**Wheeled lower-limb rehabilitation exoskeleton**

**Who and why**
- For rehabilitation hospitals. Patients relearn to walk after a stroke or a spinal injury, and one therapist should manage a session that now takes three people.

**What it must do**
- Take the patient seated, with the hip about 600 mm above the floor, and bring him to standing within 10 s.
- Walk him over the floor at 0.8 km/h, moving both hips and knees.
- Bend hip and knee to 90 degrees for sitting.
- Fit patients from 1.50 to 1.90 m and up to 100 kg without changing parts.
- Let the therapist set how much body weight is carried, and read it.

**Loads and safety**
- The patient pushes down with 500 N on each hand grip or each armrest. The machine must not tip.
- Finger gaps at moving joints follow ISO 13854 (25 mm).
- No single electrical fault may defeat the emergency stop.
- Without power, one therapist can lower the patient, never faster than 200 mm/s.

**Surroundings**
- Indoors, wiped with disinfectant; ramps up to 1 in 20.
- Doors are 1,100 mm clear.
- 48 V, 200 W on average, 3 h away from the mains.
- Mass 120 kg.

**Numbers**
- 40 machines a year.
- Parts and bought items under €25,000 a machine.
- The maker is a small machine-building shop with two fitters. No dedicated tool may cost more than €2,000.

**Design reasoning**

**What the brief means in numbers**

A hip sits at about 0.53 of body height: 795 to 1,007 mm. Plate, tread and sole add 22 mm under the foot, so the machine's leg must run from 817 to 1,029 mm. I take 800 to 1,050. From a seated hip at 589 mm, a 500 mm lift reaches 1,089.

The lift carries the patient and about 77 kg of carriage, arms and legs: 177 kg × 9.81 = 1,740 N.

In mid-swing, one leg with its share of the machine is about 33 kg, centred some 0.16 m ahead of the hip: 50 N m.

**Who does the lifting**

| Option | At the limit | Result |
|---|---|---|
| Hips and knees stand him up | 490 N per leg × 0.49 m thigh = 240 N m, so 120 at each joint | Twice the drive that walking needs |
| Overhead hoist | The body swings on straps while the legs are driven | Joints and machine lose their common axis |
| Lift behind the back | 1,740 N on one screw | Chosen |

A 20 × 5 ball screw needs 1,740 × 0.005 / (2π × 0.9) = 1.5 N m. The 400 W servo gives 1.27 × 44/20 = 2.8 N m through its belt, and 3,000 rpm make 113 mm/s.

**Keeping the heels free**

The column ends 1,050 mm above the floor. Rails of 700 mm fixed to it would always hang down to 350 mm, where the heels swing. So the rails ride on the carriage, and their four blocks stand at the column's top. The rail ends then rise with the patient.

The price is a short base of 108 mm between blocks. With his whole weight on the grips the moment is about 1,060 N m: 1,060 / 0.108 / 2 = 4.9 kN per block, rated 17.8 kN.

**A base that is open in front**

Two 50 × 50 rails, 880 mm apart, are tied by three hoops behind the patient. Wheel covers bring the width to 1,000 mm. Each castor stands 30 mm inward of its rail, on an 8 mm plate: right under the rails, two castors pointing outward would take about 1,140 mm, and a door has 1,100. Four plain castors would leave the patient to drag 238 kg. Hub motors in the front wheels give 2 × 12 N m / 0.1 m = 240 N. A 1 in 20 ramp with 2 % rolling drag needs 163 N.

The grips stand 160 mm ahead of the front axle. The brief's 1,000 N there tip with 160 N m, and with 200 when the grips are drawn out by 40 mm. Frame and column, about 60 kg centred at least 0.5 m behind the axle, hold with 290.

**One drive for four joints**

A linear actuator behind the thigh loses its lever: over the hip's 115 degrees the arm falls to cos 57° = 54 %. I use a frameless motor and a size 25 strain wave reducer on the axis: 1.25 N m × 100 × 0.7 = 87 N m, above the reducer's rated 67; its peak is 157. Speed is 2,400 rpm × 6 / 100 = 144 degrees a second.

The upper link's ring lies between two cheeks of the lower link, with a crossed roller bearing on one side and a thin ball bearing on the other. Eight M4 with friction shims hold 8 × 6 kN × 0.5 × 15 mm = 360 N m. Cost decides here too: hips and knees share every turned piece.

The ankle is passive. Two unequal springs lift the toe.

**Arms that carry legs and patient**

Each leg hangs from a 40 × 80 × 3 steel beam, which slides sideways by 50 mm on two rails. With 500 N on the grip, its root sees about 460 N m: 33 MPa. Behind it, a 12 mm chassis plate has two 15 × 60 ribs. A rib alone, at its tapped holes, sees 490 N m / 5,700 mm³ = 86 MPa. The grip's sleeve is the hardest worked of these: 101 MPa where it leaves its front bearer, and 116 with the grip drawn out by 40 mm. S235 yields at 235; the fatigue of the weld there is to be worked out.

**Setting the carried weight**

The harness slides on a rail of its own. A Tr12 × 2 hand screw raises it, and stands on a load cell. A sprung float would follow the body better, but this thread locks itself, and 1,000 N take 1.2 N m by hand.

**Materials and processes at 40 a year**

| Family | Material | Process and what it asks |
|---|---|---|
| Frame, side beams | S235; roots S355 | Sawn, bent, laser-cut, welded; seats skimmed afterwards |
| Column, chassis, link casings | 6061 | Plate and channel, milled; open pockets |
| Sliders, hip brackets, ankle blocks | 7075 | Milled; sliders hard anodised |
| Motor housings; hubs and shafts | 6061; 303 | Turned in two chuckings |
| Armrest, drive and link covers | PA12 | Powder-printed; 2.3 to 3 mm walls |
| Cabinet shell | ABS | Thermoformed; 3 degrees of draft |
| Battery hood, column cover | 5052 | Laser-cut, bent |
| Harness, cuffs | Fabric, foam | Cut, sewn |

Injection moulds for the covers would break the tool limit, so they are printed. Of the covers, only the cabinet shell gets a forming tool. Welded steel tube costs less than a machined aluminium frame, and weighs more.

**Bought parts, stop and power loss**

Motors, reducers, bearings, guide rails, screws, brakes, wheels, battery and buckles are bought. Seven identical servo boards serve four joints, two wheels and the lift.

Two stop buttons break two channels, each with its own contactor. Either channel also cuts the gate drivers' feed and the brake coil's current on every servo board, so the brakes close.

Without power, the therapist frees the legs' brakes with a key switch on a standby battery, pulls a plunger and lifts the brake lever on the screw. A resistor slows the motor. If the belt has failed, a governor on the screw holds 1,750 rpm × 5 mm / 60 = 146 mm/s.

**Cables**

Wheel leads run through the rear hoop and the rails. A hanging loop feeds the cabinet through the lift's stroke. Leg cables run inside the side beams, and loop freely behind hip and knee between split glands.

**Assembly and service**

1. Weld and coat the frame; add wheels and castors.
2. Build the lift on the bench and lower it through the deck onto two dowels.
3. Add mast, brake, covers, battery and boards.
4. Bolt on chassis, arms and cabinet.
5. Build the four drives on the bench; fit the armrests, then each leg from the hip down, with its cuffs.
6. Add weight relief and harness; zero the joints.

The battery hood lifts off at any lift height. The cabinet's controller comes out on a rear hatch.

**Check against the brief**

| Target | Verdict |
|---|---|
| Standing within 10 s | Met: 500 / 110 = 4.5 s |
| 0.8 km/h | To be tested: a 0.3 m step has 1.35 s, and the knee's 130 degrees need 0.9 |
| 90 degrees | Met: hip 100, knee 110 |
| 1.50 to 1.90 m | Met in leg length for average builds: 800 to 1,050 mm against 817 to 1,029, set in steps of 10; other builds and the harness's fit are to be tested |
| Weight set and read | Met: 50 mm of screw travel, and a load cell; its error is to be tested |
| 500 N, no tipping | To be tested: on the level 290 N m hold against 200; the ramp is to be worked out |
| Finger gaps | Missed at the ankle, whose stops close to nothing in an open 14 mm slot: it needs covers, which aren't in the model yet. Elsewhere to be tested: 26.8 mm behind the chassis, 25 intended at the hip and knee stops |
| Stop | To be tested with each core cut and shorted in turn: two separate channels |
| Lowering under 200 mm/s | Met by the governor's rating: 146 |
| Disinfectant | To be tested on paint, ABS, printed PA12 and cloth |
| Ramp | Met for driving: 240 N against 163; the brakes' hold is to be tested |
| Doors | Met: 1,000 mm while the castors trail, and 1,140 − 60 = 1,080 if both point outward |
| 3 h at 200 W | Met with a new battery: 48 × 15 = 720 Wh against 600; under 83 % of that it must be replaced. Whether the machine draws only 200 W is to be measured |
| 120 kg | Missed: my estimate is 138 kg before the monitor, 60 of it frame and column. Will the buyer take at least 18 kg more? An aluminium frame alone won't save them: the base's welded steel is about 21 kg and would lose 14 at the same walls, less at the same strength, and it would hold less against tipping |
| €25,000 | Not costed; shared drives and boards, steel frame and printed covers serve it |
| Tools under €2,000 | Not costed; a forming tool for the shell, besides welding and drilling jigs |
| One therapist | To be tested, dressing included |
| 40 a year, two fitters | Not shown: the hours a machine takes are to be worked out |

**Weak spots**

- With the longest leg, 10 degrees of hip extension at 40 of knee would strike the front hoop. Only the controller prevents it. A separate monitor must read hip, knee, lift height and the leg lengths at their sliders, and open a stop channel before the shank gets there; its limits and stopping distance are to be worked out.
- The heels can swing close under the lift; that gap is to be tested. The same monitor must stop a heel short of it, with the ankle, which has no encoder, taken at its worst angle.
- A straight leg held level needs about 140 N m at the hip, which the drive gives only briefly. The joint's brake must then hold the leg. A brake of 1 N m would give 1 × 100 = 100 N m, so I use one of 2 N m, which holds 200. To free all four takes 4 × 11 W / 24 V = 1.8 A, and the standby battery's line gives 2. Closing on a moving leg, this brake can load the reducer above its peak of 157 N m; how many such stops it bears is to be worked out from its momentary rating, and tested.
- The knee has no guard, only its gap; if that measures under 25 mm, it needs one.

The model below still lacks the monitor and the ankle's covers. Without the monitor, a second guard against these two strikes is missed. Until both are there, I won't release the machine for patients.

design.py (build123d, millimetres) builds the pieces and their assembly, and ends with product, the parts list, where each made piece names the folder of its shop programs. Part 1 of 7:

FILE: design.py
"""Wheeled lower-limb rehabilitation exoskeleton. The patient faces -y; +x is the patient's left."""

import math
from collections import defaultdict
from contextlib import contextmanager
from functools import cache

from build123d import *


# ---- Base
RAIL, RAIL_WALL, RAIL_CORNER = 50, 2, 4
RAIL_X, RAIL_FRONT, RAIL_Z, RAIL_L = 440, -390, 243, 984
RAIL_CAP_T, RAIL_CAP_SCREWS, RAIL_PLUG_AT, RAIL_PLUG_D = 7, ((10, -12), (28, -9)), 95, 25
WHEEL_Y, WHEEL_D, WHEEL_W, AXLE_D, AXLE_FLATS = -322, 200, 52, 14, 10
WHEEL_LEAD_AT = 140  # hole for the motor lead, from the rail's tip
BRACKET_T, BRACKET_BEND, BRACKET_W, BRACKET_X, BRACKET_TIP = 8, 10, 104, 38, 42
BRACKET_SCREWS = [(x, y) for x in (-10, 10) for y in (-32, 32)]
WHEEL_COVER_PEGS, WHEEL_COVER_HOLE, WHEEL_COVER_T = [(-30, 60), (0, -25)], 12, 14
WHEEL_COVER_STEP = 2  # the bracket's edge stands out round the cover
WHEEL_CLIP_ZS, WHEEL_LEADS = (45, 72), ((6, 9.5), (3, 14.5))  # clips hold both leads on the bracket, 8 from the tyre: diameter, and distance from the screws
CASTOR_Y, CASTOR_D, CASTOR_H, CASTOR_TRAIL, CASTOR_STEM = 555, 125, 165, 45, 12
CASTOR_IN, CASTOR_PLATE = 30, ((-56, 25), (-34, 34), 8)  # the castors stand inward of the rails, to pass a door when both point outward
HOOP_D, HOOP_WALL, HOOP_BEND, HOOP_Z, HOOP_FOOT = 42, 2.5, 140, 450, 245
HOOP_YS = [202 + 120 * k for k in range(3)]
HOOP_LEAD_X, HOOP_LEAD_D, HOOP_HOLE, RAIL_CUT = 30, 16, HOOP_D + 0.4, 5

# ---- Column: from the deck's top and the seat of the lift blocks
COLUMN_Y, DECK_Z, DECK_T, DECK_HALF, DECK_REAR, SKIM = 385, 479, 8, 118, 150, 0.5  # seats of guides and uprights are skimmed by SKIM
DECK_WINDOW = ((-104, 104), (-42, 37))  # the lift reaches down through the deck, between two hoops
SADDLE_X, SADDLE_T, SADDLE_H, DECK_RIB_Y, DECK_RIB_H = 107, 6, 58, 122, 40
UPRIGHT_X, UPRIGHT_T, UPRIGHT_DEEP, UPRIGHT_H, TAIL_Z, TAIL_YS = 68, 20, 112, 571, -62, (-8, 31)
UPRIGHT_WINDOWS = [((29, 93), (42 + 110 * k, 136 + 110 * k), 12) for k in range(4)]
UPRIGHT_FOOT_YS, UPRIGHT_TOP_YS, HEAD_SCREW_YS, TAIL_SCREW_YS = (90, 110, 134), (30, 85), (27, 55), (2, 21)
DOWEL_D, DOWEL_L, FOOT_DOWEL_Y, HEAD_DOWEL_Y, TOP_DOWEL_Y = 6, 16, 76, 41, 58
DOWEL_SLOT_W, DOWEL_FLOAT = DOWEL_D + 0.2, 1  # deck and top plate take the left upright's dowel in a reamed hole, and the right one's in a slot
# The rails ride on the carriage and the blocks stand at the column's top, so that no rail hangs in the heels' way
LIFT, LIFT_RAIL_L, LIFT_BLOCK_ZS = 500, 700, (423, 531)  # the hip rises to 1,089, which is 39 more than the longest leg
BLOCK_SEAT_W, BLOCK_SEAT_T, BLOCK_SEAT_ZS, BLOCK_SEAT_SCREW_ZS = 44, 10, (395, 560), (423, 497, 543)
GUIDE_PITCH, GUIDE_H, GUIDE_RAIL_H, GUIDE_SINK, BLOCK_HOLES = 60, 30, 17.5, 9, (36, 32)  # profile rail, size 20
SCREW_Y, SCREW_D, SCREW_LEAD, SCREW_Z, SCREW_L, SCREW_FOOT = 10, 20, 5, -90, 600, 6
MAGNET_HOLDER_D, MAGNET_HOLDER_L = 10, 6  # it keeps the encoder's magnet off the screw's steel
NUT_Z, NUT_D, NUT_PCD, NUT_ANGLES = -47, 36, 47, (0, 45, 135, 180, 225, 315)
NUT_BRACKET_HALF, NUT_BRACKET_H = 45, 36
NUT_BRACKET_SCREWS = [(x, NUT_Z + z) for x in (-36, 36) for z in (8, 28)]
HEAD_Z, HEAD_T, MOTOR_PLATE_T, BELT_TAKE_UP = 504, 24, 6, (-7, 1.5)  # slid in by 5.6, the motor lets the belt over a pulley's flange
MOTOR_PLATE_SCREWS = [(x, y) for x in (-28, 28) for y in (SCREW_Y - 10, SCREW_Y + 40)]
SERVO_FLANGE, SERVO_PILOT, SERVO_PCD, SERVO_SHAFT, SERVO_L = 60, 50, 70, 14, 115
BELT_PITCH, BELT_W, BELT_TEETH, PULLEY_TEETH, BELT_Z, BELT_CENTRES = 5, 15, 70, (20, 44), 550, 93
SCREW_BRAKE_D, SCREW_BRAKE_H, SCREW_BRAKE_PCD, RELEASE_ANGLE, RELEASE_R, RELEASE_L, RELEASE_RANGE = 75, 34, 66, 150, 25, 105, 10
GOVERNOR_H = 24  # it drags on the screw from 1,450 rpm (121 mm/s), and holds the full load's 1.2 N m at 1,750 (146 mm/s), with or without the belt
LEVER_LATCH_XS, LEVER_LATCH_YS, LEVER_LATCH_H, LEVER_LATCH_PITCH = (42, 62), (-18.5, -6.5), 77, 11  # along and beside the release lever
BUFFER_SPOTS, BUFFER_D, BUFFER_H = [(x, -15) for x in (-34, 34)], 20, 15  # the nut bracket squeezes a pair by 1.2 under the full load and 4 under the drive's peak; 10 are free
TIE_T, TIE_HALF, TIE_YS, TIE_POCKET = 10, 44, (-25.5, 35), ((-31, 31), (-14, 60), 16)
CARRIAGE_Z, CARRIAGE_H, CARRIAGE = -123, LIFT_RAIL_L, (200, 60, 8)  # a channel: width, depth and wall
LIFT_RAIL_Z = CARRIAGE_Z + LIFT_RAIL_L / 2
CARRIAGE_HALF, CARRIAGE_T = CARRIAGE[0] / 2, CARRIAGE[2] - SKIM
SPACER_X, SPACER_W, SPACER_T, SPACER_ZS, SPACER_SCREW_ZS = 78, 20, 35, (421, 570), (446, 518, 540)  # chassis and spacers keep a finger's 25 from the shields (ISO 13854)
LIMIT_SPOTS, LIMIT_PITCH = [(16, NUT_Z), (26, NUT_Z + NUT_BRACKET_H + LIFT - 2)], 20  # each sees the nut bracket's leading edge just before the buffer
TOP_T, COVER_T, COVER_FRONT, COVER_REAR = 6, 1.5, 16, 150
COVER_SCREWS = [(100, z) for z in (60, 330, 520)]
COVER_LEAD = (130, 340, 25.3)  # y, z and diameter of the hole for the gland of the cabinet's cables
HANGING_LEADS = ((9, 0, 3), (5, 0, -5), (3, 6, -3), (3, -7, -3))  # power, stop, release and the link between the stop buttons: diameter, and place in the gland's insert
COVER_BUTTONS = [(62, 530), (-62, 530)]  # the therapist's stop button and release switch, on the cover's back
SHIELD_T, SHIELD_H, SHIELD_GAP = 1.5, 390, 4  # at full lift the carriage still reaches 13 into the shields
SHIELD_CAP_ZS, SHIELD_CAP_WALL, SHIELD_CAP_GAP, SHIELD_CAP_REAR = (-8, 4), 2, 1, 24
WELL_HALF, WELL_YS, WELL_ZS, WELL_WALL, WELL_SCREWS = 110, (-46, 42), (-75, -47), 2.5, [(x, -15) for x in (-32, 32)]  # the heels swing under it
WELL_GAP = 1.5
WELL_CUP = ((-47, 47), (WELL_GAP - GUIDE_H, WELL_YS[1]), -115)  # width, depth and bottom of its cup round the screw's foot, which lies between the heels
UPRIGHT_UNITS = {1: ("Lowering resistor", (100, 220)), -1: ("Standby battery", (100, 190))}

# ---- Battery box, behind the column: its Y points toward the column
BOX_Y, BOX_END, SHELF_HALF, SHELF_T = 98, -250, 165, 4
BATTERY, BATTERY_Y, BATTERY_PAD = (250, 100, 106), -184, (230, 90, 4)
TRAY_Z = BATTERY[2] + BATTERY_PAD[2]
BATTERY_STOPS = [(x, BATTERY_Y + s * (BATTERY[1] / 2 + 4.4)) for x in (-96, 96) for s in (-1, 1)]
TRAY_T, TRAY_Y, TRAY_W, TRAY_FOOT = 2, -159, 150, 20
TRAY_SCREWS = [(x, TRAY_Y + y) for x in (-140, 140) for y in (-55, 55)]
TRAY_DRIVERS, TRAY_CONTROLLER = [(x, -195) for x in (-96, -26, 44)], (-70, -122)
HOOD_H, HOOD_HALF, HOOD_REAR, HOOD_WALL, HOOD_BEND, HOOD_FOOT = 185, SHELF_HALF - 1, -54, 1.5, 3, 9
EDGE_BREAK, CORNER_BREAK = 0.3, 0.5  # on the cut edges and milled corners of what is too large for the tumbler
HOOD_SCREWS = [(s * (HOOD_HALF - 8.5), y) for s in (-1, 1) for y in (-232, -125)]
PANEL_SPOTS = [(-90, 140), (-125, 160)]  # key switch and charging socket on the hood's left wall
DECK_UNITS = {"Contactor": [(-72, -106), (-12, -106)], "Precharge resistor": [(38, -104)], "Braking resistor": [(78, -106)]}
TRAY_UNITS = {"Converter": (25, -122), "Terminal block": (106, -181), "Fuse holder": (106, -108)}
UNIT_PITCH = {"Contactor": (46, 0), "Fuse holder": (0, 34), "Braking resistor": (0, 34), "Converter": (70, 0), "Terminal block": (0, 90),
              "Precharge resistor": (0, 38), "Lowering resistor": (0, 70), "Standby battery": (0, 120)}

# ---- Mast
MAST_Y, MAST_D, MAST_TOP, POST_D, POST_Z, TUBE_WALL = 510, 38, 1274, 22, (1235, 1440), 2
COLLAR_D, COLLAR_H, COLLAR_LUG, COLLAR_SCREW_Z = 58, 48, 36, 19
MAST_HOLE_DROP, BAR_VENT = 55, (36, 8)  # the hole in the mast's side, below the bar; place and size of the vent beside the bar's weld
BAR_D, BAR_WALL, BAR_Z, BAR_Y, BAR_HALF, BAR_DEEP, BAR_BEND = 28, 1.5, 1268, 45, 262, 172, 56
TABLET, SCREEN_AT, SCREEN_TILT = (254, 165, 8), (0, 538, 1400), 18
SCREEN_PLATE, SCREEN_SCREWS = (52, 80, 3), [(x, y) for x in (-19, 19) for y in (-33, 33)]

# ---- Cabinet: from the middle of the chassis's lower rear edge
CABINET_Y, CABINET_Z = COLUMN_Y - GUIDE_H - CARRIAGE_T - SPACER_T, 724
CABINET_HALF, CABINET_DEEP, CABINET_RIM, CABINET_ZS, CABINET_WALL, CABINET_DRAFT = 295, 105, 22, (-9, 333), 3, 3
HUMP_DEEP, HUMP_BASE, HUMP_FACE = 90, (190, 114, 315), (128, 160, 286)  # half width, bottom and top
CABINET_SEAM, CABINET_STEP = -47, 1.5  # a stepped seam runs round the shell
CABINET_FLOOR_Y = -1  # the rear edge of its floor
KNOB_SPOTS = [(264, 298), (264, 222)]
CHASSIS_T, CHASSIS_HALF, CHASSIS_H = 12, 286, 326
CHASSIS_SCREWS = [(x, z) for x in (-SPACER_X, SPACER_X) for z in (185, 250, 312)]
CHASSIS_POCKET_R, CHASSIS_POCKETS = 12, [((120, 262), (192, 302), 9), ((-72, 72), (12, 156), 9)]  # widths, heights and depth, where it carries little
RIB_X, RIB_T, RIB_PROFILE, RIB_SCREW_ZS = 94.5, 15, ((14, 10, 5), (60, 150, 40), (60, 200, 40), (20, 290, 5)), (30, 70, 160, 215, 275)  # depth, height and corner
SHELL_BLOCK, SHELL_SCREW_IN = (14, 18), 14  # width and depth of the glued blocks; their screws' distance from the wall
SHELL_BLOCK_SPOTS = [((s * x, z), way) for s in (-1, 1) for x, z, way in ((120, CABINET_ZS[1], 0), (CABINET_HALF, 290, s), (CABINET_HALF, 205, s), (CABINET_HALF, 70, s))]
CHASSIS_LEAD, CHASSIS_CONTROLLER, CHASSIS_TERMINALS, TABLET_LEAD = (-200, 212, 25.3), (-172, 266), (-246, 247), (238, 290, 6)
HATCH_XS, HATCH_ZS, HATCH_T, HATCH_LAP = (-262, -120), (192, 302), 3, 12  # the window in the chassis for the cabinet's electrics
HATCH_SCREWS = [(x + s * HATCH_LAP / 2, z) for s, x in zip((-1, 1), HATCH_XS) for z in (215, 280)]
WIDTH_RANGE, WIDTH_RAIL_X, WIDTH_RAIL_L, WIDTH_RAIL_ZS, WIDTH_BLOCK_X = (-20, 30), 181, 140, (36, 156), 176  # 326 to 426 between the hip pads
INDEX_X, INDEX_Z, INDEX_PITCH, INDEX_BAR, INDEX_SCREW_XS = 170, 96, 10, (132, 198), (145, 185)
WIDTH_STOP_D = 8
WIDTH_STOP_XS = (INDEX_BAR[0] + WIDTH_RANGE[0] - WIDTH_STOP_D / 2, INDEX_BAR[1] + WIDTH_RANGE[1] + WIDTH_STOP_D / 2)
STRUT_T, STRUT_L, STRUT_Z, STRUT_H, STRUT_PITCH = 25, 189, 226, 90, 32

# ---- Weight relief: a hand screw raises the harness against the robot's hips, and stands on a load cell. From the back plate's front face
RELIEF_RANGE, RELIEF_ZS, RELIEF_PLATE_T, RELIEF_BLOCK_ZS = (-10, 40), (826, 1046), 12, (879, 959)
RELIEF_SCREW, RELIEF_D, RELIEF_LEAD, RELIEF_JOURNAL, RELIEF_KNOB_Z = (44, 23), 12, 2, 8, 1090  # Tr12 x 2 locks itself, also when greased and shaken; 1,000 N take 1.2 N m
RELIEF_NUT, RELIEF_NUT_PITCH, RELIEF_CAP_T = (40, 27, 20), 28, 8
LOAD_CELL, CELL_SEAT_H, CELL_SINK, CELL_SCREW_PITCH, CELL_LEAD = (20, 12), 32, 16, 22, (84, 239, 6)

# ---- Harness: from the back plate's front face
BACK_T = 8
BACK_Y = CABINET_Y - CHASSIS_T - STRUT_L - RELIEF_PLATE_T - GUIDE_H - BACK_T
BACK_ZS, BACK_HALF, BACK_PAD = (610, 1040), (114, 90, 182), (300, 176, 30)
BACK_WINDOWS = [((14, 64), (662, 768), 16), ((32, 68), (814, 924), 16)]  # on each side, behind the pads
WEB_T, PADDING_T, PAD_EDGE = 2, 10, 12  # webbing and cover cloth, spacer fabric, and the rounding of foam pads
PAD_T = WEB_T + PADDING_T
WAIST_Z, WAIST_W, WAIST_DEEP, WAIST_CLAMP_X = 790, 120, 267, 45
WAIST_PATH = [104, (45, 90), 128, (70, 90), 160, (70, 90), 128, (45, 90), 104]
# The seat runs from a slot in the back plate under the buttocks, and forks into a loop round each thigh; two risers hold the loops up
SLING_T, SLING_W, SLING_R, SLING_SLOT_ZS, SLING_NOTCH = 4, 200, 40, (622, 632), (70, 120)  # the notch leaves the crotch free
THIGH_LOOP, THIGH_LOOP_R, THIGH_LOOP_X, THIGH_LOOP_AT, THIGH_LOOP_W = (156, 172), 40, 84, 78, 76  # width and height; its middle's place across and along the thigh
RISER_W, RISER_AT, EYE_LAP, EYE_GAP = 38, 90, 1.5, 0.2  # every loaded strap ends in an eye, box-stitched over EYE_LAP times its width
ANCHOR, ANCHOR_Y, ANCHOR_Z, ANCHOR_PITCH = (12, 40, 56), -24, 985, 40
RISER_PLATE_T, RISER_PLATE_PITCH, RISER_SLOT_XS, RISER_BAR = 3, 18, (44, 49), 8
LUMBAR_PAD, SACRUM_Z = (156, 86, 18), 685
SHOULDER_X, SHOULDER_Z, SHOULDER_W, SHOULDER_LEAN = 122, 966, 64, 7
SHOULDER_RISE, SHOULDER_BEND, SHOULDER_SLOPE, SHOULDER_DROP = 66, 103, 15, 130
SHOULDER_PATH = [SHOULDER_RISE, (SHOULDER_BEND, 180 - SHOULDER_SLOPE), SHOULDER_DROP]
CLAMP_L, CLAMP_W, CLAMP_T, CLAMP_PITCH = 54, 20, 3, 32

# ---- Legs: a link's frame has X along the link, Z outward from its inner face and, on the left, Y to the rear
LEG_X, HIP_Y, HIP_Z, SEATED = 206, -107, 589, 68
THIGH, SHANK, ANKLE_H = 370, 350, 100
THIGH_RANGE, SHANK_RANGE = (0, 120), (-20, 110)
HIP_RANGE, KNEE_RANGE, ANKLE_RANGE = (-15, 100), (0, 110), (-20, 30)  # at its stop the thigh leaves a finger's 25 to the armrest's box and the hip bracket (ISO 13854)
EYE_R, EYE_ZS, EYE_POCKET, EYE_WEB, EYE_BOSS, BAR_HALF_W = 52, (12, 48), 86, 18, (46, 22), 30
LINK_L, LINK_HALF, LINK_WALL, FLOOR_T, LID_ZS, LID_R = 288, 42, 9, 10, (50, 60), 49
LINK_MID = sum(EYE_ZS) / 2
WALL_STARTS = {"thigh": (65, 42), "shank": (42, 82)}  # front and rear: the wall that the joint folds toward stands back
LINK_BEVEL = ((264, LINK_HALF), (279, 36), (LINK_L, 12))  # with the link's rear corner cut back so, the folded knee leaves a finger's 25 too
LID_SCREWS = [(x, s * (LINK_HALF - LINK_WALL / 2)) for x in (72, 90, 165, 240) for s in (-1, 1)]
LINER_X, LINER_L, LINER_PEGS, PLUNGER_X, SLIDE_STOP_X, SLIDER_GAP = 216, 126, (36, 28), 254, 215, 66
STOP_R, STOP_W, STOP_ARC, LEAD_X = 38, 8, 10, 59  # the joint's stop lug and the way of the encoder lead
STOP_ANGLES = {"thigh": sum(HIP_RANGE) / 2, "shank": -sum(KNEE_RANGE) / 2}
LINK_COVER_TOP, LINK_COVER_WALL, LINK_COVER_HALF, LINK_COVER_DUCT, LINK_COVER_SCREW_Y = 71, 2.3, 44.7, 56, 14
LINK_LEAD_XS, LINK_LEAD_Z = (146, 215), 60  # where cables enter and leave the duct of the link cover
CAP_R, CAP_T, CAP_SCREW_PCD, CAP_SCREW_ANGLES, JOINT_PAD = 48, 11, 86, (100, 180, 260), (84, 12, 10)
PAD_RIM_T = 4

# ---- Reducer and keys, from their data sheets
STRAIN_WAVE_CUP_OD = 85  # circular spline outer diameter, h7
STRAIN_WAVE_CUP_W = 10  # circular spline width
STRAIN_WAVE_CUP_PCD = 75  # its bolt circle
STRAIN_WAVE_CUP_N = 12  # its screws, class 12.9; some makers drill 16 from size 17 up
STRAIN_WAVE_CUP_HOLE = 4.5  # its screw holes
STRAIN_WAVE_CUP_L = 37  # length over all
STRAIN_WAVE_CUP_PD = 63.5  # pitch diameter of the teeth
STRAIN_WAVE_CUP_BOSS = 40  # output boss diameter
STRAIN_WAVE_CUP_BORE = 20  # output boss bore, H7
STRAIN_WAVE_CUP_BPCD = 30  # output bolt circle
STRAIN_WAVE_CUP_BN = 8  # output screws
STRAIN_WAVE_CUP_BHOLE = 4.5  # output screw holes
STRAIN_WAVE_CUP_P = 5.2  # how far the input hub stands above the circular spline
STRAIN_WAVE_CUP_HUB = 25.1  # input hub diameter
STRAIN_WAVE_CUP_SHAFT = 11  # motor shaft bore, H7
STRAIN_WAVE_CUP_KEY = 4  # keyway width; 0: held by set screws alone
STRAIN_WAVE_CUP_KH = 1.8  # keyway depth in the hub
STRAIN_WAVE_CUP_SET = 4  # set screws in the hub, two at 90 degrees
WAVE_KEY_B = 4  # width
WAVE_KEY_H = 4  # height
WAVE_KEY_L = 10  # length over the round ends
WAVE_KEY_CHAMFER = 0.2  # chamfer of the long edges
BRAKE_KEY_B = 2  # width
BRAKE_KEY_H = 2  # height
BRAKE_KEY_L = 8  # length over the round ends
BRAKE_KEY_CHAMFER = 0.2  # chamfer of the long edges

# ---- Joint drive, along the link's Z
SPLINE_Z, SPLINE_D, SPLINE_T, SPLINE_PCD, SPLINE_SCREWS = 57, STRAIN_WAVE_CUP_OD, STRAIN_WAVE_CUP_W, STRAIN_WAVE_CUP_PCD, STRAIN_WAVE_CUP_N
CUP_Z, CUP_BOSS_T, CUP_PCD, CUP_SCREWS, CUP_BORE, CUP_WASHER_T, WAVE_TOP, WAVE_BORE = 35.2, 5.35, STRAIN_WAVE_CUP_BPCD, STRAIN_WAVE_CUP_BN, STRAIN_WAVE_CUP_BORE, 3, 72.2, STRAIN_WAVE_CUP_SHAFT
ROLLER_ROOM = 0.1  # the crossed roller stands off the eye's boss, so that the hub's screws press on the friction shim alone
ROLLER_Z, ROLLER, CLAMP_RING_T, CLAMP_RING_PCD, GEAR_HOUSING_D, LID_BORE = EYE_BOSS[1] + ROLLER_ROOM, (40, 65, 10), 5, 73, 84, 68
CLAMP_RING_Z, CLAMP_GAP, CHEEK_FLOAT = ROLLER_Z - 3.5, 0.5, 0.5  # the clamp ring bears on the split ring only; the cheek bearing floats in its seat
CHEEK_Z, CHEEK_BEARING, TRUNNION_SEAT = 3, (50, 65, 7), 8
FLANGE_D, FLANGE_TOP, FLANGE_SEAT, SEAL_Z, ROTOR_BEARING = 92, 86, 77, 73, (15, 24, 5)
MOTOR_D, MOTOR_TOP, MOTOR_PCD, MOTOR_FLAT, MOTOR_LEAD_Z = 88, 130, 79, 41.5, 118
STATOR_Z, STATOR_D, STATOR_L, ROTOR_BORE = 95, 70, 18, 40  # frameless motor 70 x 18
ROTOR_BEARING_ZS = (FLANGE_TOP - ROTOR_BEARING[2], 122)
KEEPER_PCD, KEEPERS = 36, 3  # screwed washers lap the front bearing's outer ring, and take the wave generator's thrust when the joint brakes
BRAKE_D, BRAKE_L, BRAKE_PCD, BRAKE_BORE, BRAKE_CLOCK, SHAFT_END = 62, 32, 48, 8, 60, 165
MOUNT_L, MOUNT_SINK, SHIM_T, PRELOAD_T = 6, 3.2, 0.2, 1  # the encoder's mount, the friction shims and the wave washer
WAVE_KEY, BRAKE_KEY = (WAVE_KEY_B, WAVE_KEY_L, 65, 3), (BRAKE_KEY_B, BRAKE_KEY_L, 138, 2.8)  # width, length, place, floor
MAGNET, ENCODER_D, ENCODER_GAP = (6, 2.5), 56, 0.5
BOARD_T, BOARD_R, BOARD_HOLE, WIRE_PITCH, WIRE_HOLE = 1.6, 3, 3.2, 3.5, 1.75
DRIVER, DRIVER_HOLES, DRIVER_Z, STANDOFF_L, HOOD_POST_L = (56, 62), [(x, y) for x in (-11, 11) for y in (-26, -4)], 128, 6, 30
CONTROLLER, CONTROLLER_HOLES = (90, 60), [(x, y) for x in (-40, 40) for y in (-25, 25)]
BARREL_END, BARREL_BAND, BARREL_DS, BARREL_WALL, BARREL_SCREW_Z, BARREL_SCREW_ANGLES = 188, 88, (104, 95), 2.3, 80, (105, 255)
BARREL_SEAM_ZS, BARREL_SEAM = (74, 176), (1, 0.5)  # fine grooves at its collar and its end cap: width and depth
DRIVER_X = MOTOR_FLAT + STANDOFF_L
HOOD_DEPTH, HOOD_ZS = DRIVER_X + BOARD_T + HOOD_POST_L + BARREL_WALL, (89, 181)
HOOD_CROWN, HOOD_CROWN_HALF, HOOD_CROWN_ZS = 10, 25, (106, 169)  # room for the mated plugs and the glands' nuts
LEG_GLAND, LOOP_GLAND, GLAND_HOLE, GLAND_PITCH = (16, 19, 18), (25, 29, 24), 16.3, 22  # thread, flats and height; the plugs pass the holes, and the split glands close round the leads
LEG_LEADS, SOLE_LEADS = ((7, -1.5, 0), (2.5, 3.9, 0)), ((4, 0, 0),)  # diameter, and place in the gland's insert
DRIVE_CLOCK = {"thigh": 90, "shank": 0}
# The middle of each plug on the boards; the servo board's last five lie under its edges and open outward
DRIVER_PORTS = {"in": (-9, 24), "out": (9, 24), "motor": (0, MOTOR_LEAD_Z - DRIVER_Z), "bus in": (-21, 26), "bus out": (21, 26), "sole": (20, 17),
                "brake": (24.7, 1), "rotor": (20, 27), "output": (-24.7, 3), "hall": (-24.7, 16), "serial": (24.7, 10)}
CONTROLLER_PORTS = {"supply": (-26, -23), "bus 1": (-10, -23), "stop": (6, -23), "coils": (25, -23), "port 1": (-26, 23), "port 2": (-9, 23), "inputs 1": (9, 23), "inputs 2": (26, 23),
                    "tablet": (39, -9), "bus 2": (39, 7), "release": (27, 10), "cell": (14, 10)}
ENCODER_PORT, PLUG_H = (23, 300), {"power": 10.7, "signal": 6, "flat": 1.5}  # radius and angle; heights above the board
HIP_LOOP_DROP, HIP_LOOP_REACH, HIP_LOOP_BEND = 165, 150, 32  # the hip's cable loop: under the side beam, from the hip's axis, and its bend at the gland
KNEE_LOOP_DROP = 260  # the knee's cable loop, behind the thigh's middle line
HOOD_LEADS = [(s * GLAND_PITCH / 2, DRIVER_Z + DRIVER_PORTS["in"][1]) for s in (-1, 1)]

# ---- Cuffs
CUFF_R, CRADLE_T, CRADLE_W, CRADLE_LEG, CRADLE_SCREWS = 80, 8, 56, 40, [(x, y) for x in (-15, 15) for y in (-30, -10)]
CUFF_Z = -CUFF_R - CRADLE_T
CUFF_XS, CRADLE_XS = {"thigh": 232, "shank": 105}, {"thigh": 180, "shank": 98}
CRADLE_WRAP, CRADLE_TAIL, CRADLE_SLOT = 46, 30, (11, 20)  # the calf strap's eye goes through the slot in its tail
CRADLE_PATH = [CRADLE_LEG, (CUFF_R, CRADLE_WRAP), CRADLE_TAIL]
THIGH_CUFF_W, THIGH_CUFF_TIP, THIGH_CUFF_CURL, THIGH_CUFF_RISE = 130, 15, 25, 68
THIGH_CUFF_PATH = [THIGH_CUFF_TIP, (THIGH_CUFF_CURL, 90), THIGH_CUFF_RISE, (CUFF_R - PAD_T, 90), 14, (15, -106), 185]
THIGH_CUFF_REAR_W, THIGH_CUFF_SWEEP, THIGH_FLAP_SWEEP = 104, 44, (30, 90)  # behind the thigh it sweeps up to its cradle, clear of the calf when the knee folds
THIGH_STRAP_X, THIGH_STRAP_W, THIGH_STRAP_PATH = 268, 38, [22, (4, 90), 40]
CUFF_TAPE_X, CUFF_TAPE_PATH = 215, (THIGH_CUFF_TIP, (THIGH_CUFF_CURL + PAD_T, 90), 20)
FLAP_STRAP_SEAM, FLAP_STRAP_PATH = 90, (100, (WEB_T, 180), 130)  # doubled back through its tongue, and let out to reach the buckle
CALF_CUFF_W, CALF_CUFF_GAP, CALF_CUFF_PATH = 116, 15, [(CUFF_R - PAD_T, 161)]
CALF_LINER_W, CALF_LINER_X, CALF_LINER_GAP = 84, 78, 32
CALF_LINER_PATH = [(CUFF_R - PAD_T - PADDING_T, 130)]
BINDING_END, BINDING_PROUD = 6, 1.5  # the bound edges of the calf cuffs: degrees short of each end, and how far they stand out
# The shut band is one link of a closed ring: hinge, band, staple, band strap, buckle, calf strap, cradle. At the knee's peak torque each side carries under 1 kN
BAND_X, BAND_R, BAND_W, BAND_T, BAND_WRAP, KNUCKLE_R, HINGE_Z, BAND_RANGE = CRADLE_XS["shank"], CUFF_R + WEB_T, 58, 6, 48, 7, 31, 177
HINGE_Y = BAND_R + BAND_T + KNUCKLE_R
BAND_RIB, BAND_RIB_AT = (14, 38, 2), 34  # the rib on the band's leaf, and its middle's distance from the hinge
BAND_PATH = [(BAND_R, -BAND_WRAP), HINGE_Z - CUFF_Z, (KNUCKLE_R, 280)]
STAPLE_T, STAPLE_W, STAPLE_Z = 6, 54, -5  # welded to the band's inner face
BAND_LOOP_W, CRADLE_LOOP_W, CRADLE_LOOP_AT, CRADLE_LOOP_SCREWS = 50, 25, 30, (-14, 14)
CUFF_BUCKLE_AT, CALF_STRAP_W, BUCKLE_H, BUCKLE_PART = 76, 38, 9, 10
SOCKET, TONGUE = (-40, BUCKLE_PART - 0.1), (BUCKLE_PART, 40)  # the halves of a buckle
HINGE_T, HINGE_GAP, HINGE_LUG_R, HINGE_ZS, HINGE_SCREW_ZS = 3, 60, 13, (4, 50), (15, 38)
HINGE_LEG = HINGE_Y + HINGE_LUG_R - LINK_HALF - 2 * HINGE_T
HINGE_PATH = [HINGE_LEG, (HINGE_T, 90), HINGE_GAP - 2 * HINGE_T, (HINGE_T, 90), HINGE_LEG]
LATCH_T, LATCH_FOOT, LATCH_ZS, LOCK_TURNS, LEVER_STUD = 16, 8, (58, 70), 0.5, 32  # the lever's stud presses on the knuckle, to keep the band open or shut for dressing
STRAP_BAR_X, STRAP_BAR_D, STRAP_BAR_L, STRAP_BAR_RISE, STRAP_BAR_PITCH = 64, 16, 60, 6, 20

# ---- Ankle and foot: the link's frame, moved to the ankle's axis
ANKLE_TOP, ANKLE_HALF, ANKLE_ZS, ANKLE_R, ANKLE_ROOF, ANKLE_SLOT = 40, 40, (8, 60), 24, 21.3, 14
ANKLE_PIN_D, ANKLE_CAP, ANKLE_CAP_PCD, ANKLE_SCREW_Y = 12, (48, 6), 34, 8
SPRING_Y, SPRING_D, SPRING_BORE, SPRING_POCKET = 22, 12.5, 13, 28
# Wire, coils and free length. The rear spring presses with 129 N, the front one with 15: 2.5 N m lift the toe, and each degree adds 0.1 N m
ANKLE_SPRINGS, ANKLE_REST = {"Ankle spring": (1.2, 14, 77), "Toe lift spring": (2.2, 22, 86)}, -6  # a slack foot, 1.7 N m with its plate, hangs at ANKLE_REST
SHOULDER_HS, EAR_YS = {"Ankle spring": 5, "Toe lift spring": -5}, (29.5, 34.5)  # each spring's seat above the axis, and where the bracket's ears land on the block
FOOT_BRACKET_T, FOOT_BRACKET_HALF, FOOT_FLANGE = 12, 34, (34, 9)
FOOT_SCREWS = [(y, LINK_MID + z) for y in (-24, 0, 24) for z in (-11, 11)]
SPRING_LS = {name: ANKLE_TOP + SPRING_POCKET - h for name, h in SHOULDER_HS.items()}
FOOT_ZS, FOOT_TOE, FOOT_HEEL, FOOT_TAB, FOOT_T, SOLE_T, TREAD_T = (-134, -12), -198, 115, (-54, 50), 8, 6, 8
FOOT_X = ANKLE_H - SOLE_T - FOOT_T
FOOT_MID, FOOT_R = sum(FOOT_ZS) / 2, (FOOT_ZS[1] - FOOT_ZS[0]) / 2
HEEL_T, HEEL_W, HEEL_LEG, HEEL_SCREW_YS = 3, 40, 104, (-38, 40)
SOLE_INSET, TREAD_INSET = 0.5, 2
SOLE_LEAD = (46, -2)
HEEL_PATH = [HEEL_LEG, (FOOT_R, 165)]
INSTEP_Y, INSTEP_LEAN, INSTEP_LEG, INSTEP_START, INSTEP_W, INSTEP_PAD_W = -68, 14, 54, -45, 22, 98
# The webbing hangs by an eye on a tab at the plate's outer edge; the ratchet on its free end draws in the ladder strap from the inner edge, and lets it go
STRAP_TAB_T, STRAP_TAB_SLOT, STRAP_TAB_BAR = 2, (12, 17), 5
LADDER_R, LADDER_T, LADDER_W, LADDER_END, LADDER_TAIL, LADDER_PITCH, LADDER_TOOTH = FOOT_R + 2 * WEB_T + 0.5, 2, 20, 8, 125, 5, 0.8
INSTEP_PAD_PATH = [20, (FOOT_R - PADDING_T, 180), 20]

# ---- Armrests: from the hip axis's y and the side beam's underside; x as in the product
BEAM_X, BEAM_Z, BEAM, BEAM_FRONT = LEG_X + LINK_MID, 748, (40, 80, 3), -118
ROOT_T, ROOT_XS, ROOT_H = 10 - SKIM, (130, 259), 181
BEAM_REAR = CABINET_Y - CHASSIS_T - GUIDE_H - ROOT_T - HIP_Y
HIP_SCREW_Y, HIP_SPREADER, BEAM_LEAD_Y, TUB_SCREW_YS = 17, (31, 60, 6), 115, (-90, 70)
BEAM_WINDOW_D, BEAM_WINDOW_YS = 40, (-76, 76)  # inside the armrest
ARM_X = 293
TUB_XS, TUB_YS, TUB_ZS, TUB_CHIN, TUB_WALL = (206, 386), (-178, 157), (-58, 102), (42, 2), 3
TUB_SEAM, TUB_LAP, TUB_LIP_ROOM = 266, 9, 0.7
TUB_SLIT_XS, LID_XS, LID_YS, LID_T = (244, 348), (213, 361), (-164, 143), 3
LID_POSTS = [(350, -153), (350, 0), (350, 120), (236, -153)]
NOSE_HALF, NOSE_FRONT, NOSE_ZS, NOSE_STEP, NOSE_SCREWS = 69, -303, (60, 125), -228, [(-26, -228), (26, -228)]
NOSE_SEAM = (70, 71, 0.6)  # a fine groove round the nose: its edges and depth
BUTTON_SPOTS, STOP_SPOT = [(-23, -254), (23, -254)], (-207, 82)
ARM_PAD_T, ARM_PAD_REAR = 25, 152
NOSE_LUG_T, SLEEVE_D, SLEEVE_YS, STEM_D, STEM_BEND, GRIP_Y = 5, 28, (-333, -36), 22, 33, -375
BEARER_T, BEARER_YS = 4, (-110, -42, 34)
GRIP_Z = BEAM[1] + NOSE_LUG_T / 2
STEM_IN, STEM_UP, GRIP_D, GRIP_L, GRIP_LEANS = 130, 150, 33, 114, {1: 0, -1: 17}

# ---- Helpers
PX, NX, PY, NY, PZ, NZ = (1, 0, 0), (-1, 0, 0), (0, 1, 0), (0, -1, 0), (0, 0, 1), (0, 0, -1)
ABOVE, BELOW = (Align.CENTER, Align.CENTER, Align.MIN), (Align.CENTER, Align.CENTER, Align.MAX)
CUT, KEEP = Mode.SUBTRACT, Mode.INTERSECT
CLEAR = {3: 3.4, 4: 4.5, 5: 5.5, 6: 6.6, 8: 9, 10: 11}  # clearance holes
SUNK = {3: 6.72, 4: 8.96, 5: 11.2, 6: 13.44, 8: 17.92}  # countersinks for ISO 10642
PITCH = {3: 0.5, 4: 0.7, 5: 0.8, 6: 1, 8: 1.25, 10: 1.5, 12: 1.75}


def sin(degrees):
    return math.sin(math.radians(degrees))


def cos(degrees):
    return math.cos(math.radians(degrees))


def polar(pcd, angles, z):
    return [(pcd / 2 * cos(a), pcd / 2 * sin(a), z) for a in angles]


def ring(pcd, count, z, start=0):
    return polar(pcd, [start + 360 * k / count for k in range(count)], z)


def on_x(x, spots):
    return [(x, y, z) for y, z in spots]


def on_y(y, spots):
    return [(x, y, z) for x, z in spots]


def on_z(z, spots):
    return [(x, y, z) for x, y in spots]


def facing(points, way):
    """A place at each point, with its Z along way."""
    return [Plane(p, z_dir=way).location for p in points]


def holes(points, way, d, depth, head=0, sink=0):
    """Holes into the face that looks along way. With head: countersunk, or counterbored by sink."""
    with Locations(*facing(points, way)):
        Cylinder(d / 2, depth, align=BELOW, mode=CUT)
        if sink:
            Cylinder(head / 2, sink, align=BELOW, mode=CUT)
        elif head:
            Cone(d / 2, head / 2, (head - d) / 2, align=BELOW, mode=CUT)


def seat(point, way, d, depth):
    """A bore that fits, with its lead-in."""
    holes([point], way, d, depth, d + 1)


def posts(points, way, d, length):
    with Locations(*facing(points, way)):
        Cylinder(d / 2, length, align=ABOVE)


def block(xs, ys, zs, mode=Mode.ADD):
    with Locations((sum(xs) / 2, sum(ys) / 2, sum(zs) / 2)):
        Box(abs(xs[1] - xs[0]), abs(ys[1] - ys[0]), abs(zs[1] - zs[0]), mode=mode)


def outline(corners):
    """A polygon of (u, v) or (u, v, corner radius)."""
    with BuildSketch() as shape:
        Polygon(*[c[:2] for c in corners], align=None)
        for u, v, r in (c for c in corners if len(c) > 2 and c[2]):
            fillet(shape.vertices().sort_by_distance((u, v, 0))[0], r)
    return shape.sketch


def oblong(us, vs, r=0):
    return outline([(us[0], vs[0], r), (us[1], vs[0], r), (us[1], vs[1], r), (us[0], vs[1], r)])


def slot(a, b, width):
    with BuildSketch() as shape:
        with Locations(((a[0] + b[0]) / 2, (a[1] + b[1]) / 2)):
            SlotCenterToCenter(math.dist(a, b), width, rotation=math.degrees(math.atan2(b[1] - a[1], b[0] - a[0])))
    return shape.sketch


def across(axis, at):
    """The plane square to an axis; a sketch on it is drawn in the two other axes, in their order."""
    return {"x": Plane.YZ.offset(at), "y": Plane.XZ.offset(-at), "z": Plane.XY.offset(at)}[axis]


def prism(axis, sketch, span, mode=Mode.ADD):
    extrude(across(axis, span[0]) * sketch, amount=abs(span[1] - span[0]), dir=Vector({"x": PX, "y": PY, "z": PZ}[axis]) * math.copysign(1, span[1] - span[0]), mode=mode)


def chamfered(profile):
    """The corners of a turned profile of (diameter, z) or (diameter, z, chamfer), as (radius, z)."""
    points, out = [Vector(p[0] / 2, p[1]) for p in profile], []
    for k, (p, given) in enumerate(zip(points, profile)):
        out += [p + (points[n % len(points)] - p).normalized() * given[2] for n in (k - 1, k + 1)] if len(given) > 2 else [p]
    return [(p.X, p.Y) for p in out]


def turned(profile, mode=Mode.ADD):
    revolve(Plane.XZ * outline(chamfered(profile)), Axis.Z, mode=mode)


def sleeve(bore, d, zs, mode=Mode.ADD):
    turned([(bore, zs[0]), (d, zs[0]), (d, zs[1]), (bore, zs[1])], mode)


def hexagon(flats, zs, mode=Mode.ADD):
    prism("z", outline([p[:2] for p in ring(flats / cos(30), 6, 0)]), zs, mode)


def walk(path, t):
    """(point, heading) at each end of a strip's straights (a length) and bends (inner radius, angle to the left).
    The strip starts at the origin along X, and its thickness t lies to the left."""
    stations = [(Vector(0, 0), 0)]
    for leg in path:
        p, a = stations[-1]
        if isinstance(leg, tuple):
            r = leg[0] + t if leg[1] > 0 else -leg[0]
            stations.append((p + Vector(sin(a + leg[1]) - sin(a), cos(a) - cos(a + leg[1])) * r, a + leg[1]))
        else:
            stations.append((p + Vector(cos(a), sin(a)) * leg, a))
    return stations


def strip(path, t, width, corner=0):
    """Sheet of one width bent along a path, with its four corners rounded."""
    stations = walk(path, t)
    sides = [[p + Vector(-sin(a), cos(a)) * h for p, a in stations] for h in (0, t)]
    with BuildSketch() as section:
        with BuildLine():
            for side in sides:
                for k, leg in enumerate(path):
                    if isinstance(leg, tuple):
                        TangentArc(side[k], side[k + 1], tangent=(cos(stations[k][1]), sin(stations[k][1])))
                    else:
                        Line(side[k], side[k + 1])
            for k in (0, -1):
                Line(sides[0][k], sides[1][k])
        make_face()
    bent = extrude(section.sketch, amount=width / 2, both=True)
    if corner:
        ends = [(sides[0][k] + sides[1][k]) / 2 + Vector(0, 0, z) for k in (0, -1) for z in (-width / 2, width / 2)]
        fillet([min(bent.edges(), key=lambda e: (e.center() - p).length) for p in ends], corner)


def break_edges(sheet, t):
    """Breaks the cut edges of a sheet on both faces, except at round holes, which heads and bezels cover."""
    def across(edge):
        return abs(edge.length - t) < 0.01

    cut = [face for face in sheet.faces() if any(map(across, face.edges()))]
    chamfer([edge for face in cut for edge in face.edges() if not (across(edge) or edge.is_closed)], EDGE_BREAK)


def layers(path):
    """A padded strip as the paths of its cover, on the right, and of the padding that is laminated to it."""
    return [tuple((leg[0] + (left if leg[1] > 0 else right), leg[1]) if isinstance(leg, tuple) else leg for leg in path) for right, left in ((0, PADDING_T), (WEB_T, 0))]


def eye_path(t, bar, web=WEB_T, way=1):
    """Webbing that turns left (1) or right (-1) round a bar, t thick and bar wide, and comes back down onto itself. It bends no tighter than it is thick."""
    room = max(t, 2 * web)
    return (room / 2, 180 * way), bar, (web, 40 * way), (room - EYE_GAP - 3 * web * (1 - cos(40))) / sin(40), (web, -40 * way)


def eye_length(t, bar, web=WEB_T):
    return -walk(eye_path(t, bar, web), web)[-1][0].X


def laid(start, heading, toward):
    """The place of a strip that starts along heading, with its thickness toward that side."""
    return Plane(start, x_dir=heading, z_dir=Vector(heading).cross(Vector(toward))).location


def bent_tube(corners, radius, d, wall):
    with BuildLine() as line:
        FilletPolyline(*corners, radius=radius)
    with BuildSketch(Plane(corners[0], z_dir=Vector(corners[1]) - Vector(corners[0]))) as section:
        Circle(d / 2)
        Circle(d / 2 - wall, mode=CUT)
    sweep(section.sketch, line.wire())


def box_tube(w, h, wall, r):
    return oblong((-w / 2, w / 2), (-h / 2, h / 2), r) - oblong((wall - w / 2, w / 2 - wall), (wall - h / 2, h / 2 - wall), r - wall)


def handed(part, side):
    """Left pieces are drawn; right ones are their mirror image."""
    return part if side > 0 else mirror(part, Plane.XZ)


def guide_holes(length):
    count = int((length - 14) // GUIDE_PITCH) + 1
    first = min(20, (length - GUIDE_PITCH * (count - 1)) / 2)
    return [first + GUIDE_PITCH * k - length / 2 for k in range(count)]


def four(pitches, centre=(0, 0)):
    return sorted({(centre[0] + a * pitches[0] / 2, centre[1] + b * pitches[1] / 2) for a in (-1, 1) for b in (-1, 1)})


def shifted(spots, by):
    return [(u + by[0], v + by[1]) for u, v in spots]


# ---- Base
RAIL_LOW = RAIL_Z - RAIL / 2
WHEEL_AT = WHEEL_Y - RAIL_FRONT
BRACKET_TOP = RAIL_LOW - WHEEL_D / 2  # above the axle
BRACKET_PATH = [BRACKET_X - BRACKET_BEND + RAIL / 2, (BRACKET_BEND, 90), BRACKET_TOP - BRACKET_T - BRACKET_BEND + BRACKET_TIP]


@cache
def make_base_rail():
    """Origin: the middle of the front end."""
    with BuildPart() as rail:
        prism("y", box_tube(RAIL, RAIL, RAIL_WALL, RAIL_CORNER), (0, RAIL_L))
        holes([(0, y - RAIL_FRONT, RAIL / 2) for y in HOOP_YS], PZ, HOOP_HOLE, RAIL_CUT)
        holes([(0, RAIL_PLUG_AT, RAIL / 2)], PZ, RAIL_PLUG_D, RAIL_CUT)
        holes(on_z(-RAIL / 2, shifted(BRACKET_SCREWS, (0, WHEEL_AT))), NZ, CLEAR[6], 5)
        holes([(0, WHEEL_LEAD_AT, -RAIL / 2)], NZ, 14, 5)
        holes([(0, CASTOR_Y - RAIL_FRONT, -RAIL / 2)], NZ, 6, 5)  # vents the castor plate's weld
        holes(on_x(RAIL / 2, RAIL_CAP_SCREWS), PX, CLEAR[3], RAIL)
    return rail.part


HOOP_CORNERS = [(-RAIL_X, 0, HOOP_FOOT - HOOP_Z), (-RAIL_X, 0, 0), (RAIL_X, 0, 0), (RAIL_X, 0, HOOP_FOOT - HOOP_Z)]


@cache
def make_hoop(leads):
    """Origin: the middle of the crown. The rear hoop has holes for the wheel leads."""
    with BuildPart() as hoop:
        bent_tube(HOOP_CORNERS, HOOP_BEND, HOOP_D, HOOP_WALL)
        if leads:
            holes([(s * HOOP_LEAD_X, 0, HOOP_D / 2 + 1) for s in (-1, 1)], PZ, HOOP_LEAD_D, HOOP_D / 2)
    return hoop.part


@cache
def make_saddle(brushed=True):  # it ends under the front hoop, out of the calves' way
    front, rear, step = HOOP_YS[0] - COLUMN_Y - 5, BOX_Y - BOX_END - 30, DECK_T - SHELF_T
    with BuildPart() as saddle:
        prism("x", outline([(front, 0), (front, -SADDLE_H, 12), (100, -SADDLE_H, 40), (180, -24, 60), (rear, -8), (rear, step), (DECK_REAR + 1, step), (DECK_REAR + 1, 0)]), (-SADDLE_T / 2, SADDLE_T / 2))
        for y in HOOP_YS:
            prism("x", slot((y - COLUMN_Y, -HOOP_D / 2), (y - COLUMN_Y, 30), HOOP_D + 0.2), (-SADDLE_T, SADDLE_T), CUT)
        if brushed:
            break_edges(saddle, SADDLE_T)
    return saddle.part


HOOP_LEAD_Y = HOOP_YS[2] - COLUMN_Y
INNER_X = UPRIGHT_X - UPRIGHT_T / 2

OUTER_X = INNER_X + UPRIGHT_T
DECK_SEATS = [(sorted((s * (INNER_X - 1), s * (OUTER_X + 1))), (DECK_WINDOW[1][1] - 12, DECK_REAR + 12)) for s in (-1, 1)]
DECK_CLAMPS = [(x, 100) for x in (-97, 97)]  # holes that hold it for skimming


def dowel_slot(y):
    return slot((-UPRIGHT_X - DOWEL_FLOAT, y), (-UPRIGHT_X + DOWEL_FLOAT, y), DOWEL_SLOT_W)


@cache
def make_deck():
    left = [(DECK_HALF - 24, -62, 6), (DECK_HALF - 24, -110, 6), (DECK_HALF, -110, 6), (DECK_HALF, DECK_REAR)]
    with BuildPart() as deck:
        prism("z", outline(left + [(-x, *rest) for x, *rest in left[::-1]]), (-DECK_T, 0))
        prism("z", oblong(*DECK_WINDOW, 3), (-DECK_T, 0), CUT)
        for xs, ys in DECK_SEATS:
            block(xs, ys, (-SKIM, 0), CUT)
        holes([(s * UPRIGHT_X, y, 0) for s in (-1, 1) for y in UPRIGHT_FOOT_YS], PZ, CLEAR[8], DECK_T)
        holes([(UPRIGHT_X, FOOT_DOWEL_Y, 0)], PZ, DOWEL_D + 0.02, DECK_T)
        prism("z", dowel_slot(FOOT_DOWEL_Y), (-DECK_T, 0), CUT)
        holes([(s * HOOP_LEAD_X, HOOP_LEAD_Y, 0) for s in (-1, 1)], PZ, HOOP_LEAD_D, DECK_T)
        holes(on_z(0, DECK_CLAMPS), PZ, CLEAR[6], DECK_T)
    return deck.part


@cache
def make_deck_rib():  # it takes the pull of the uprights' rear screws to the saddles
    half = SADDLE_X - SADDLE_T / 2
    with BuildPart() as rib:
        block((-half, half), (-SADDLE_T / 2, SADDLE_T / 2), (-DECK_RIB_H, 0))
    return rib.part


@cache
def make_shelf():  # the floor of the battery box
    edge = BOX_Y - DECK_REAR
    with BuildPart() as shelf:
        prism("z", oblong((-SHELF_HALF, SHELF_HALF), (BOX_END - 2, edge), 3), (-SHELF_T, 0))
        prism("z", oblong((-98, 98), (BATTERY_Y - 40, BATTERY_Y + 40), 12), (-SHELF_T, 0), CUT)
        holes(on_z(0, TRAY_SCREWS + BATTERY_STOPS), PZ, 5, SHELF_T)
        holes(on_z(0, [p for name, spots in DECK_UNITS.items() for c in spots for p in four(UNIT_PITCH[name], c)]), PZ, 4, SHELF_T)
        holes(on_z(0, HOOD_SCREWS), PZ, 4.2, SHELF_T)
    return shelf.part


CASTOR_TOP = RAIL_LOW - CASTOR_PLATE[2]


@cache
def make_castor_plate():  # origin: under the middle of the rail; the castor stands toward -x
    xs, ys, t = CASTOR_PLATE
    with BuildPart() as plate:
        prism("z", oblong(xs, ys, 6), (-t, 0))
    return plate.part


CASTOR_POST = [(0, -20), (30, -20), (30, 0), (40, 0), (40, CASTOR_H - CASTOR_TOP, 1.5), (0, CASTOR_H - CASTOR_TOP)]


@cache
def make_castor_post():
    with BuildPart() as post:
        turned(CASTOR_POST)
        holes([(0, 0, CASTOR_H - CASTOR_TOP)], NZ, CASTOR_STEM, 28)  # it opens into the hollow, and vents the weld
    return post.part


def bracket_outline(grow):
    """The wheel bracket's side, about the axle: it narrows to a round tip."""
    half, r = BRACKET_W / 2 + grow, BRACKET_TIP + grow
    return outline([(-half, BRACKET_TOP), (-half, 40), (-r - 2, -r, r - 6), (r + 2, -r, r - 6), (half, 40), (half, BRACKET_TOP)])


BRACKET_LAID = laid((-RAIL / 2, 0, BRACKET_TOP), PX, NZ)  # the bent strip about the axle


@cache
def make_wheel_bracket():
    with BuildPart() as bracket:
        strip(BRACKET_PATH, BRACKET_T, BRACKET_W)
        axle = BRACKET_TOP
        outer = RAIL / 2 + BRACKET_X + BRACKET_T
        extrude(Plane((0, axle, 0), x_dir=PZ, z_dir=PX) * bracket_outline(0), amount=outer + 1, dir=PX, mode=KEEP)
        extrude(Plane((outer, axle, 0), x_dir=PZ, z_dir=PX) * axle_section(0.15), amount=BRACKET_T, dir=NX, mode=CUT)
        holes([(RAIL / 2 + x, 0, y) for x, y in BRACKET_SCREWS], NY, CLEAR[6], BRACKET_T)
        holes([(outer, axle - z, y) for y, z in WHEEL_COVER_PEGS], PX, WHEEL_COVER_HOLE, BRACKET_T)
        holes([(outer, axle - z, 0) for z in WHEEL_CLIP_ZS], PX, 4, BRACKET_T)
    return bracket.part


def axle_section(play):
    with BuildSketch() as section:
        Circle(AXLE_D / 2 + play)
        Rectangle(AXLE_FLATS + 2 * play, 2 * AXLE_D, mode=KEEP)
    return section.sketch


@cache
def make_nut_bar():
    with BuildPart() as bar:
        prism("z", oblong((-20, 20), (-44, 44), 3), (0, BRACKET_T))
        holes(on_z(0, BRACKET_SCREWS), NZ, 6, BRACKET_T)
    return bar.part


@cache
def make_wheel_cover():
    """Origin: on the axle, at the bracket's outer face. Its split pegs snap into the bracket over 20 degrees, and pull out over 40."""
    wall, behind, stem, barb, ramp = 2.5, 0.1 - BRACKET_T, WHEEL_COVER_HOLE / 2 - 0.2, WHEEL_COVER_HOLE / 2 + 0.4, 0.7
    with BuildPart() as cover:
        prism("x", bracket_outline(-WHEEL_COVER_STEP), (0, WHEEL_COVER_T))
        fillet(cover.faces().sort_by(Axis.Z)[-1].edges().filter_by(Axis.X), 16)
        fillet(cover.faces().sort_by(Axis.X)[-1].edges(), 7)
        prism("x", outline([(-44, BRACKET_TOP - 10, 10), (-34, -34, 28), (34, -34, 28), (44, BRACKET_TOP - 10, 10)]), (0, WHEEL_COVER_T - wall), CUT)
        posts(on_x(behind, WHEEL_COVER_PEGS), PX, 2 * stem, WHEEL_COVER_T - wall - behind)
        with Locations(*facing(on_x(behind - ramp, WHEEL_COVER_PEGS), NX)):
            Cone(stem, barb, ramp, align=BELOW)
            Cone(barb, barb - 1.1, 3, align=ABOVE)
        for y, z in WHEEL_COVER_PEGS:
            prism("z", slot((behind - 6, y), (WHEEL_COVER_T - wall - 1.5, y), 2), (z - 7, z + 7), CUT)
            for s in (-1, 1):  # flats beside the slit
                block((behind - 6, WHEEL_COVER_T - wall), (y - 7, y + 7), (z + s * 4.5, z + s * 7), CUT)
        block((0, 2), (-8, 8), (-BRACKET_TIP, 6 - BRACKET_TIP), CUT)  # pry notch
    return cover.part


@cache
def make_rail_cap():
    inner = RAIL / 2 - RAIL_WALL - 0.3
    with BuildPart() as cap:
        prism("y", oblong((-RAIL / 2, RAIL / 2), (-RAIL / 2, RAIL / 2), RAIL_CORNER), (-RAIL_CAP_T, 0))
        fillet(cap.faces().sort_by(Axis.Y)[0].edges(), 3)
        prism("y", oblong((-inner, inner), (-inner, inner), 2), (0, 18))
        chamfer(cap.faces().sort_by(Axis.Y)[-1].edges(), 0.8)
        prism("y", oblong((-19, 19), (-5, 19), 2), (-3, 18), CUT)
        prism("y", oblong((-10, 10), (-19, -4), 2), (-3, 18), CUT)
        prism("y", slot((-8, 7), (8, 7), 15.4), (-RAIL_CAP_T, 0), CUT)  # the range sensor's window
        for s in (-1, 1):  # tabs for the rear screws
            block((s * (inner - 7), s * inner), (16, 34), (-13, -5))
        holes(on_x(inner, RAIL_CAP_SCREWS), PX, 2.3, 2 * inner)
    return cap.part


# ---- Column
SERVO_Y, HEAD_TOP = SCREW_Y + BELT_CENTRES, HEAD_Z + HEAD_T
SERVO_SCREWS = four((SERVO_PCD * cos(45),) * 2, (0, SERVO_Y))
LIFT_BLOCK_SCREWS = [p for z in LIFT_BLOCK_ZS for p in four(BLOCK_HOLES[::-1], (0, z))]


@cache
def make_upright(side):  # origin: in its middle plane, at the deck's height
    inner, outer, heel, (toe, tail) = -side * UPRIGHT_T / 2, side * UPRIGHT_T / 2, DECK_REAR - 4, TAIL_YS
    unit, spot = UPRIGHT_UNITS[side]
    with BuildPart() as upright:
        prism("x", outline([(toe, TAIL_Z), (tail, TAIL_Z), (tail, -SKIM, 5.5), (heel, -SKIM), (heel, 26, 8), (UPRIGHT_DEEP, 70, 20), (UPRIGHT_DEEP, UPRIGHT_H),
                            (BLOCK_SEAT_T, UPRIGHT_H), (BLOCK_SEAT_T, 20, 20), (toe, -10, 20)]), (inner, outer))
        for window in UPRIGHT_WINDOWS:
            prism("x", oblong(*window), (inner, outer), CUT)
        holes([(0, BLOCK_SEAT_T, z) for z in BLOCK_SEAT_SCREW_ZS], NY, 8, 25)
        holes([(0, y, -SKIM) for y in UPRIGHT_FOOT_YS] + [(0, y, TAIL_Z) for y in TAIL_SCREW_YS], NZ, 8, 22)
        holes([(0, FOOT_DOWEL_Y, -SKIM)], NZ, DOWEL_D - 0.01, 12)
        holes([(0, y, UPRIGHT_H) for y in UPRIGHT_TOP_YS], PZ, 6, 18)
        holes([(0, TOP_DOWEL_Y, UPRIGHT_H)], PZ, DOWEL_D - 0.01, 13)
        holes([(outer, y, HEAD_Z + HEAD_T / 2) for y in HEAD_SCREW_YS], (side, 0, 0), CLEAR[8], UPRIGHT_T, SUNK[8])
        holes([(outer, HEAD_DOWEL_Y, HEAD_Z + HEAD_T / 2)], (side, 0, 0), DOWEL_D + 0.02, UPRIGHT_T)
        holes(on_x(outer, COVER_SCREWS), (side, 0, 0), 4, 12)
        holes(on_x(inner, four(UNIT_PITCH[unit], spot)), (-side, 0, 0), 4, 12)
        if side > 0:
            holes(on_x(inner, [p for c in LIMIT_SPOTS for p in four((LIMIT_PITCH, 0), c)]), NX, 3, 6)
    return upright.part


@cache
def make_block_seat():  # it carries two blocks on an upright's front edge
    with BuildPart() as plate:
        prism("y", oblong((-BLOCK_SEAT_W / 2, BLOCK_SEAT_W / 2), BLOCK_SEAT_ZS, 3), (0, BLOCK_SEAT_T))
        holes([(0, 0, z) for z in BLOCK_SEAT_SCREW_ZS], NY, CLEAR[8], BLOCK_SEAT_T, SUNK[8])
        holes(on_y(0, LIFT_BLOCK_SCREWS), NY, CLEAR[5], BLOCK_SEAT_T)
    return plate.part


@cache
def make_head_block():  # seat of the fixed bearings 7002
    left = [(TIE_HALF, TIE_YS[0], 5), (TIE_HALF, 17, 5.5), (INNER_X, 17), (INNER_X, 65)]
    with BuildPart() as head:
        prism("z", outline(left + [(-x, *rest) for x, *rest in left[::-1]]), (0, HEAD_T))
        holes([(0, SCREW_Y, HEAD_T)], PZ, 27, HEAD_T)
        seat((0, SCREW_Y, HEAD_T), PZ, 32, 18)
        holes(on_z(HEAD_T, MOTOR_PLATE_SCREWS), PZ, 5, 14)
        holes(on_z(0, BUFFER_SPOTS), NZ, 6, 11)
        for s in (-1, 1):
            holes([(s * INNER_X, y, HEAD_T / 2) for y in HEAD_SCREW_YS], (s, 0, 0), 8, 19)
            holes([(s * INNER_X, HEAD_DOWEL_Y, HEAD_T / 2)], (s, 0, 0), DOWEL_D - 0.01, 11)
    return head.part


TIE_LOW = SCREW_Z - TIE_T
TIE_LEAD, TIE_POSTS = (-38, 26), shifted([p[:2] for p in ring(BRAKE_PCD, 3, 0)], (0, SCREW_Y))
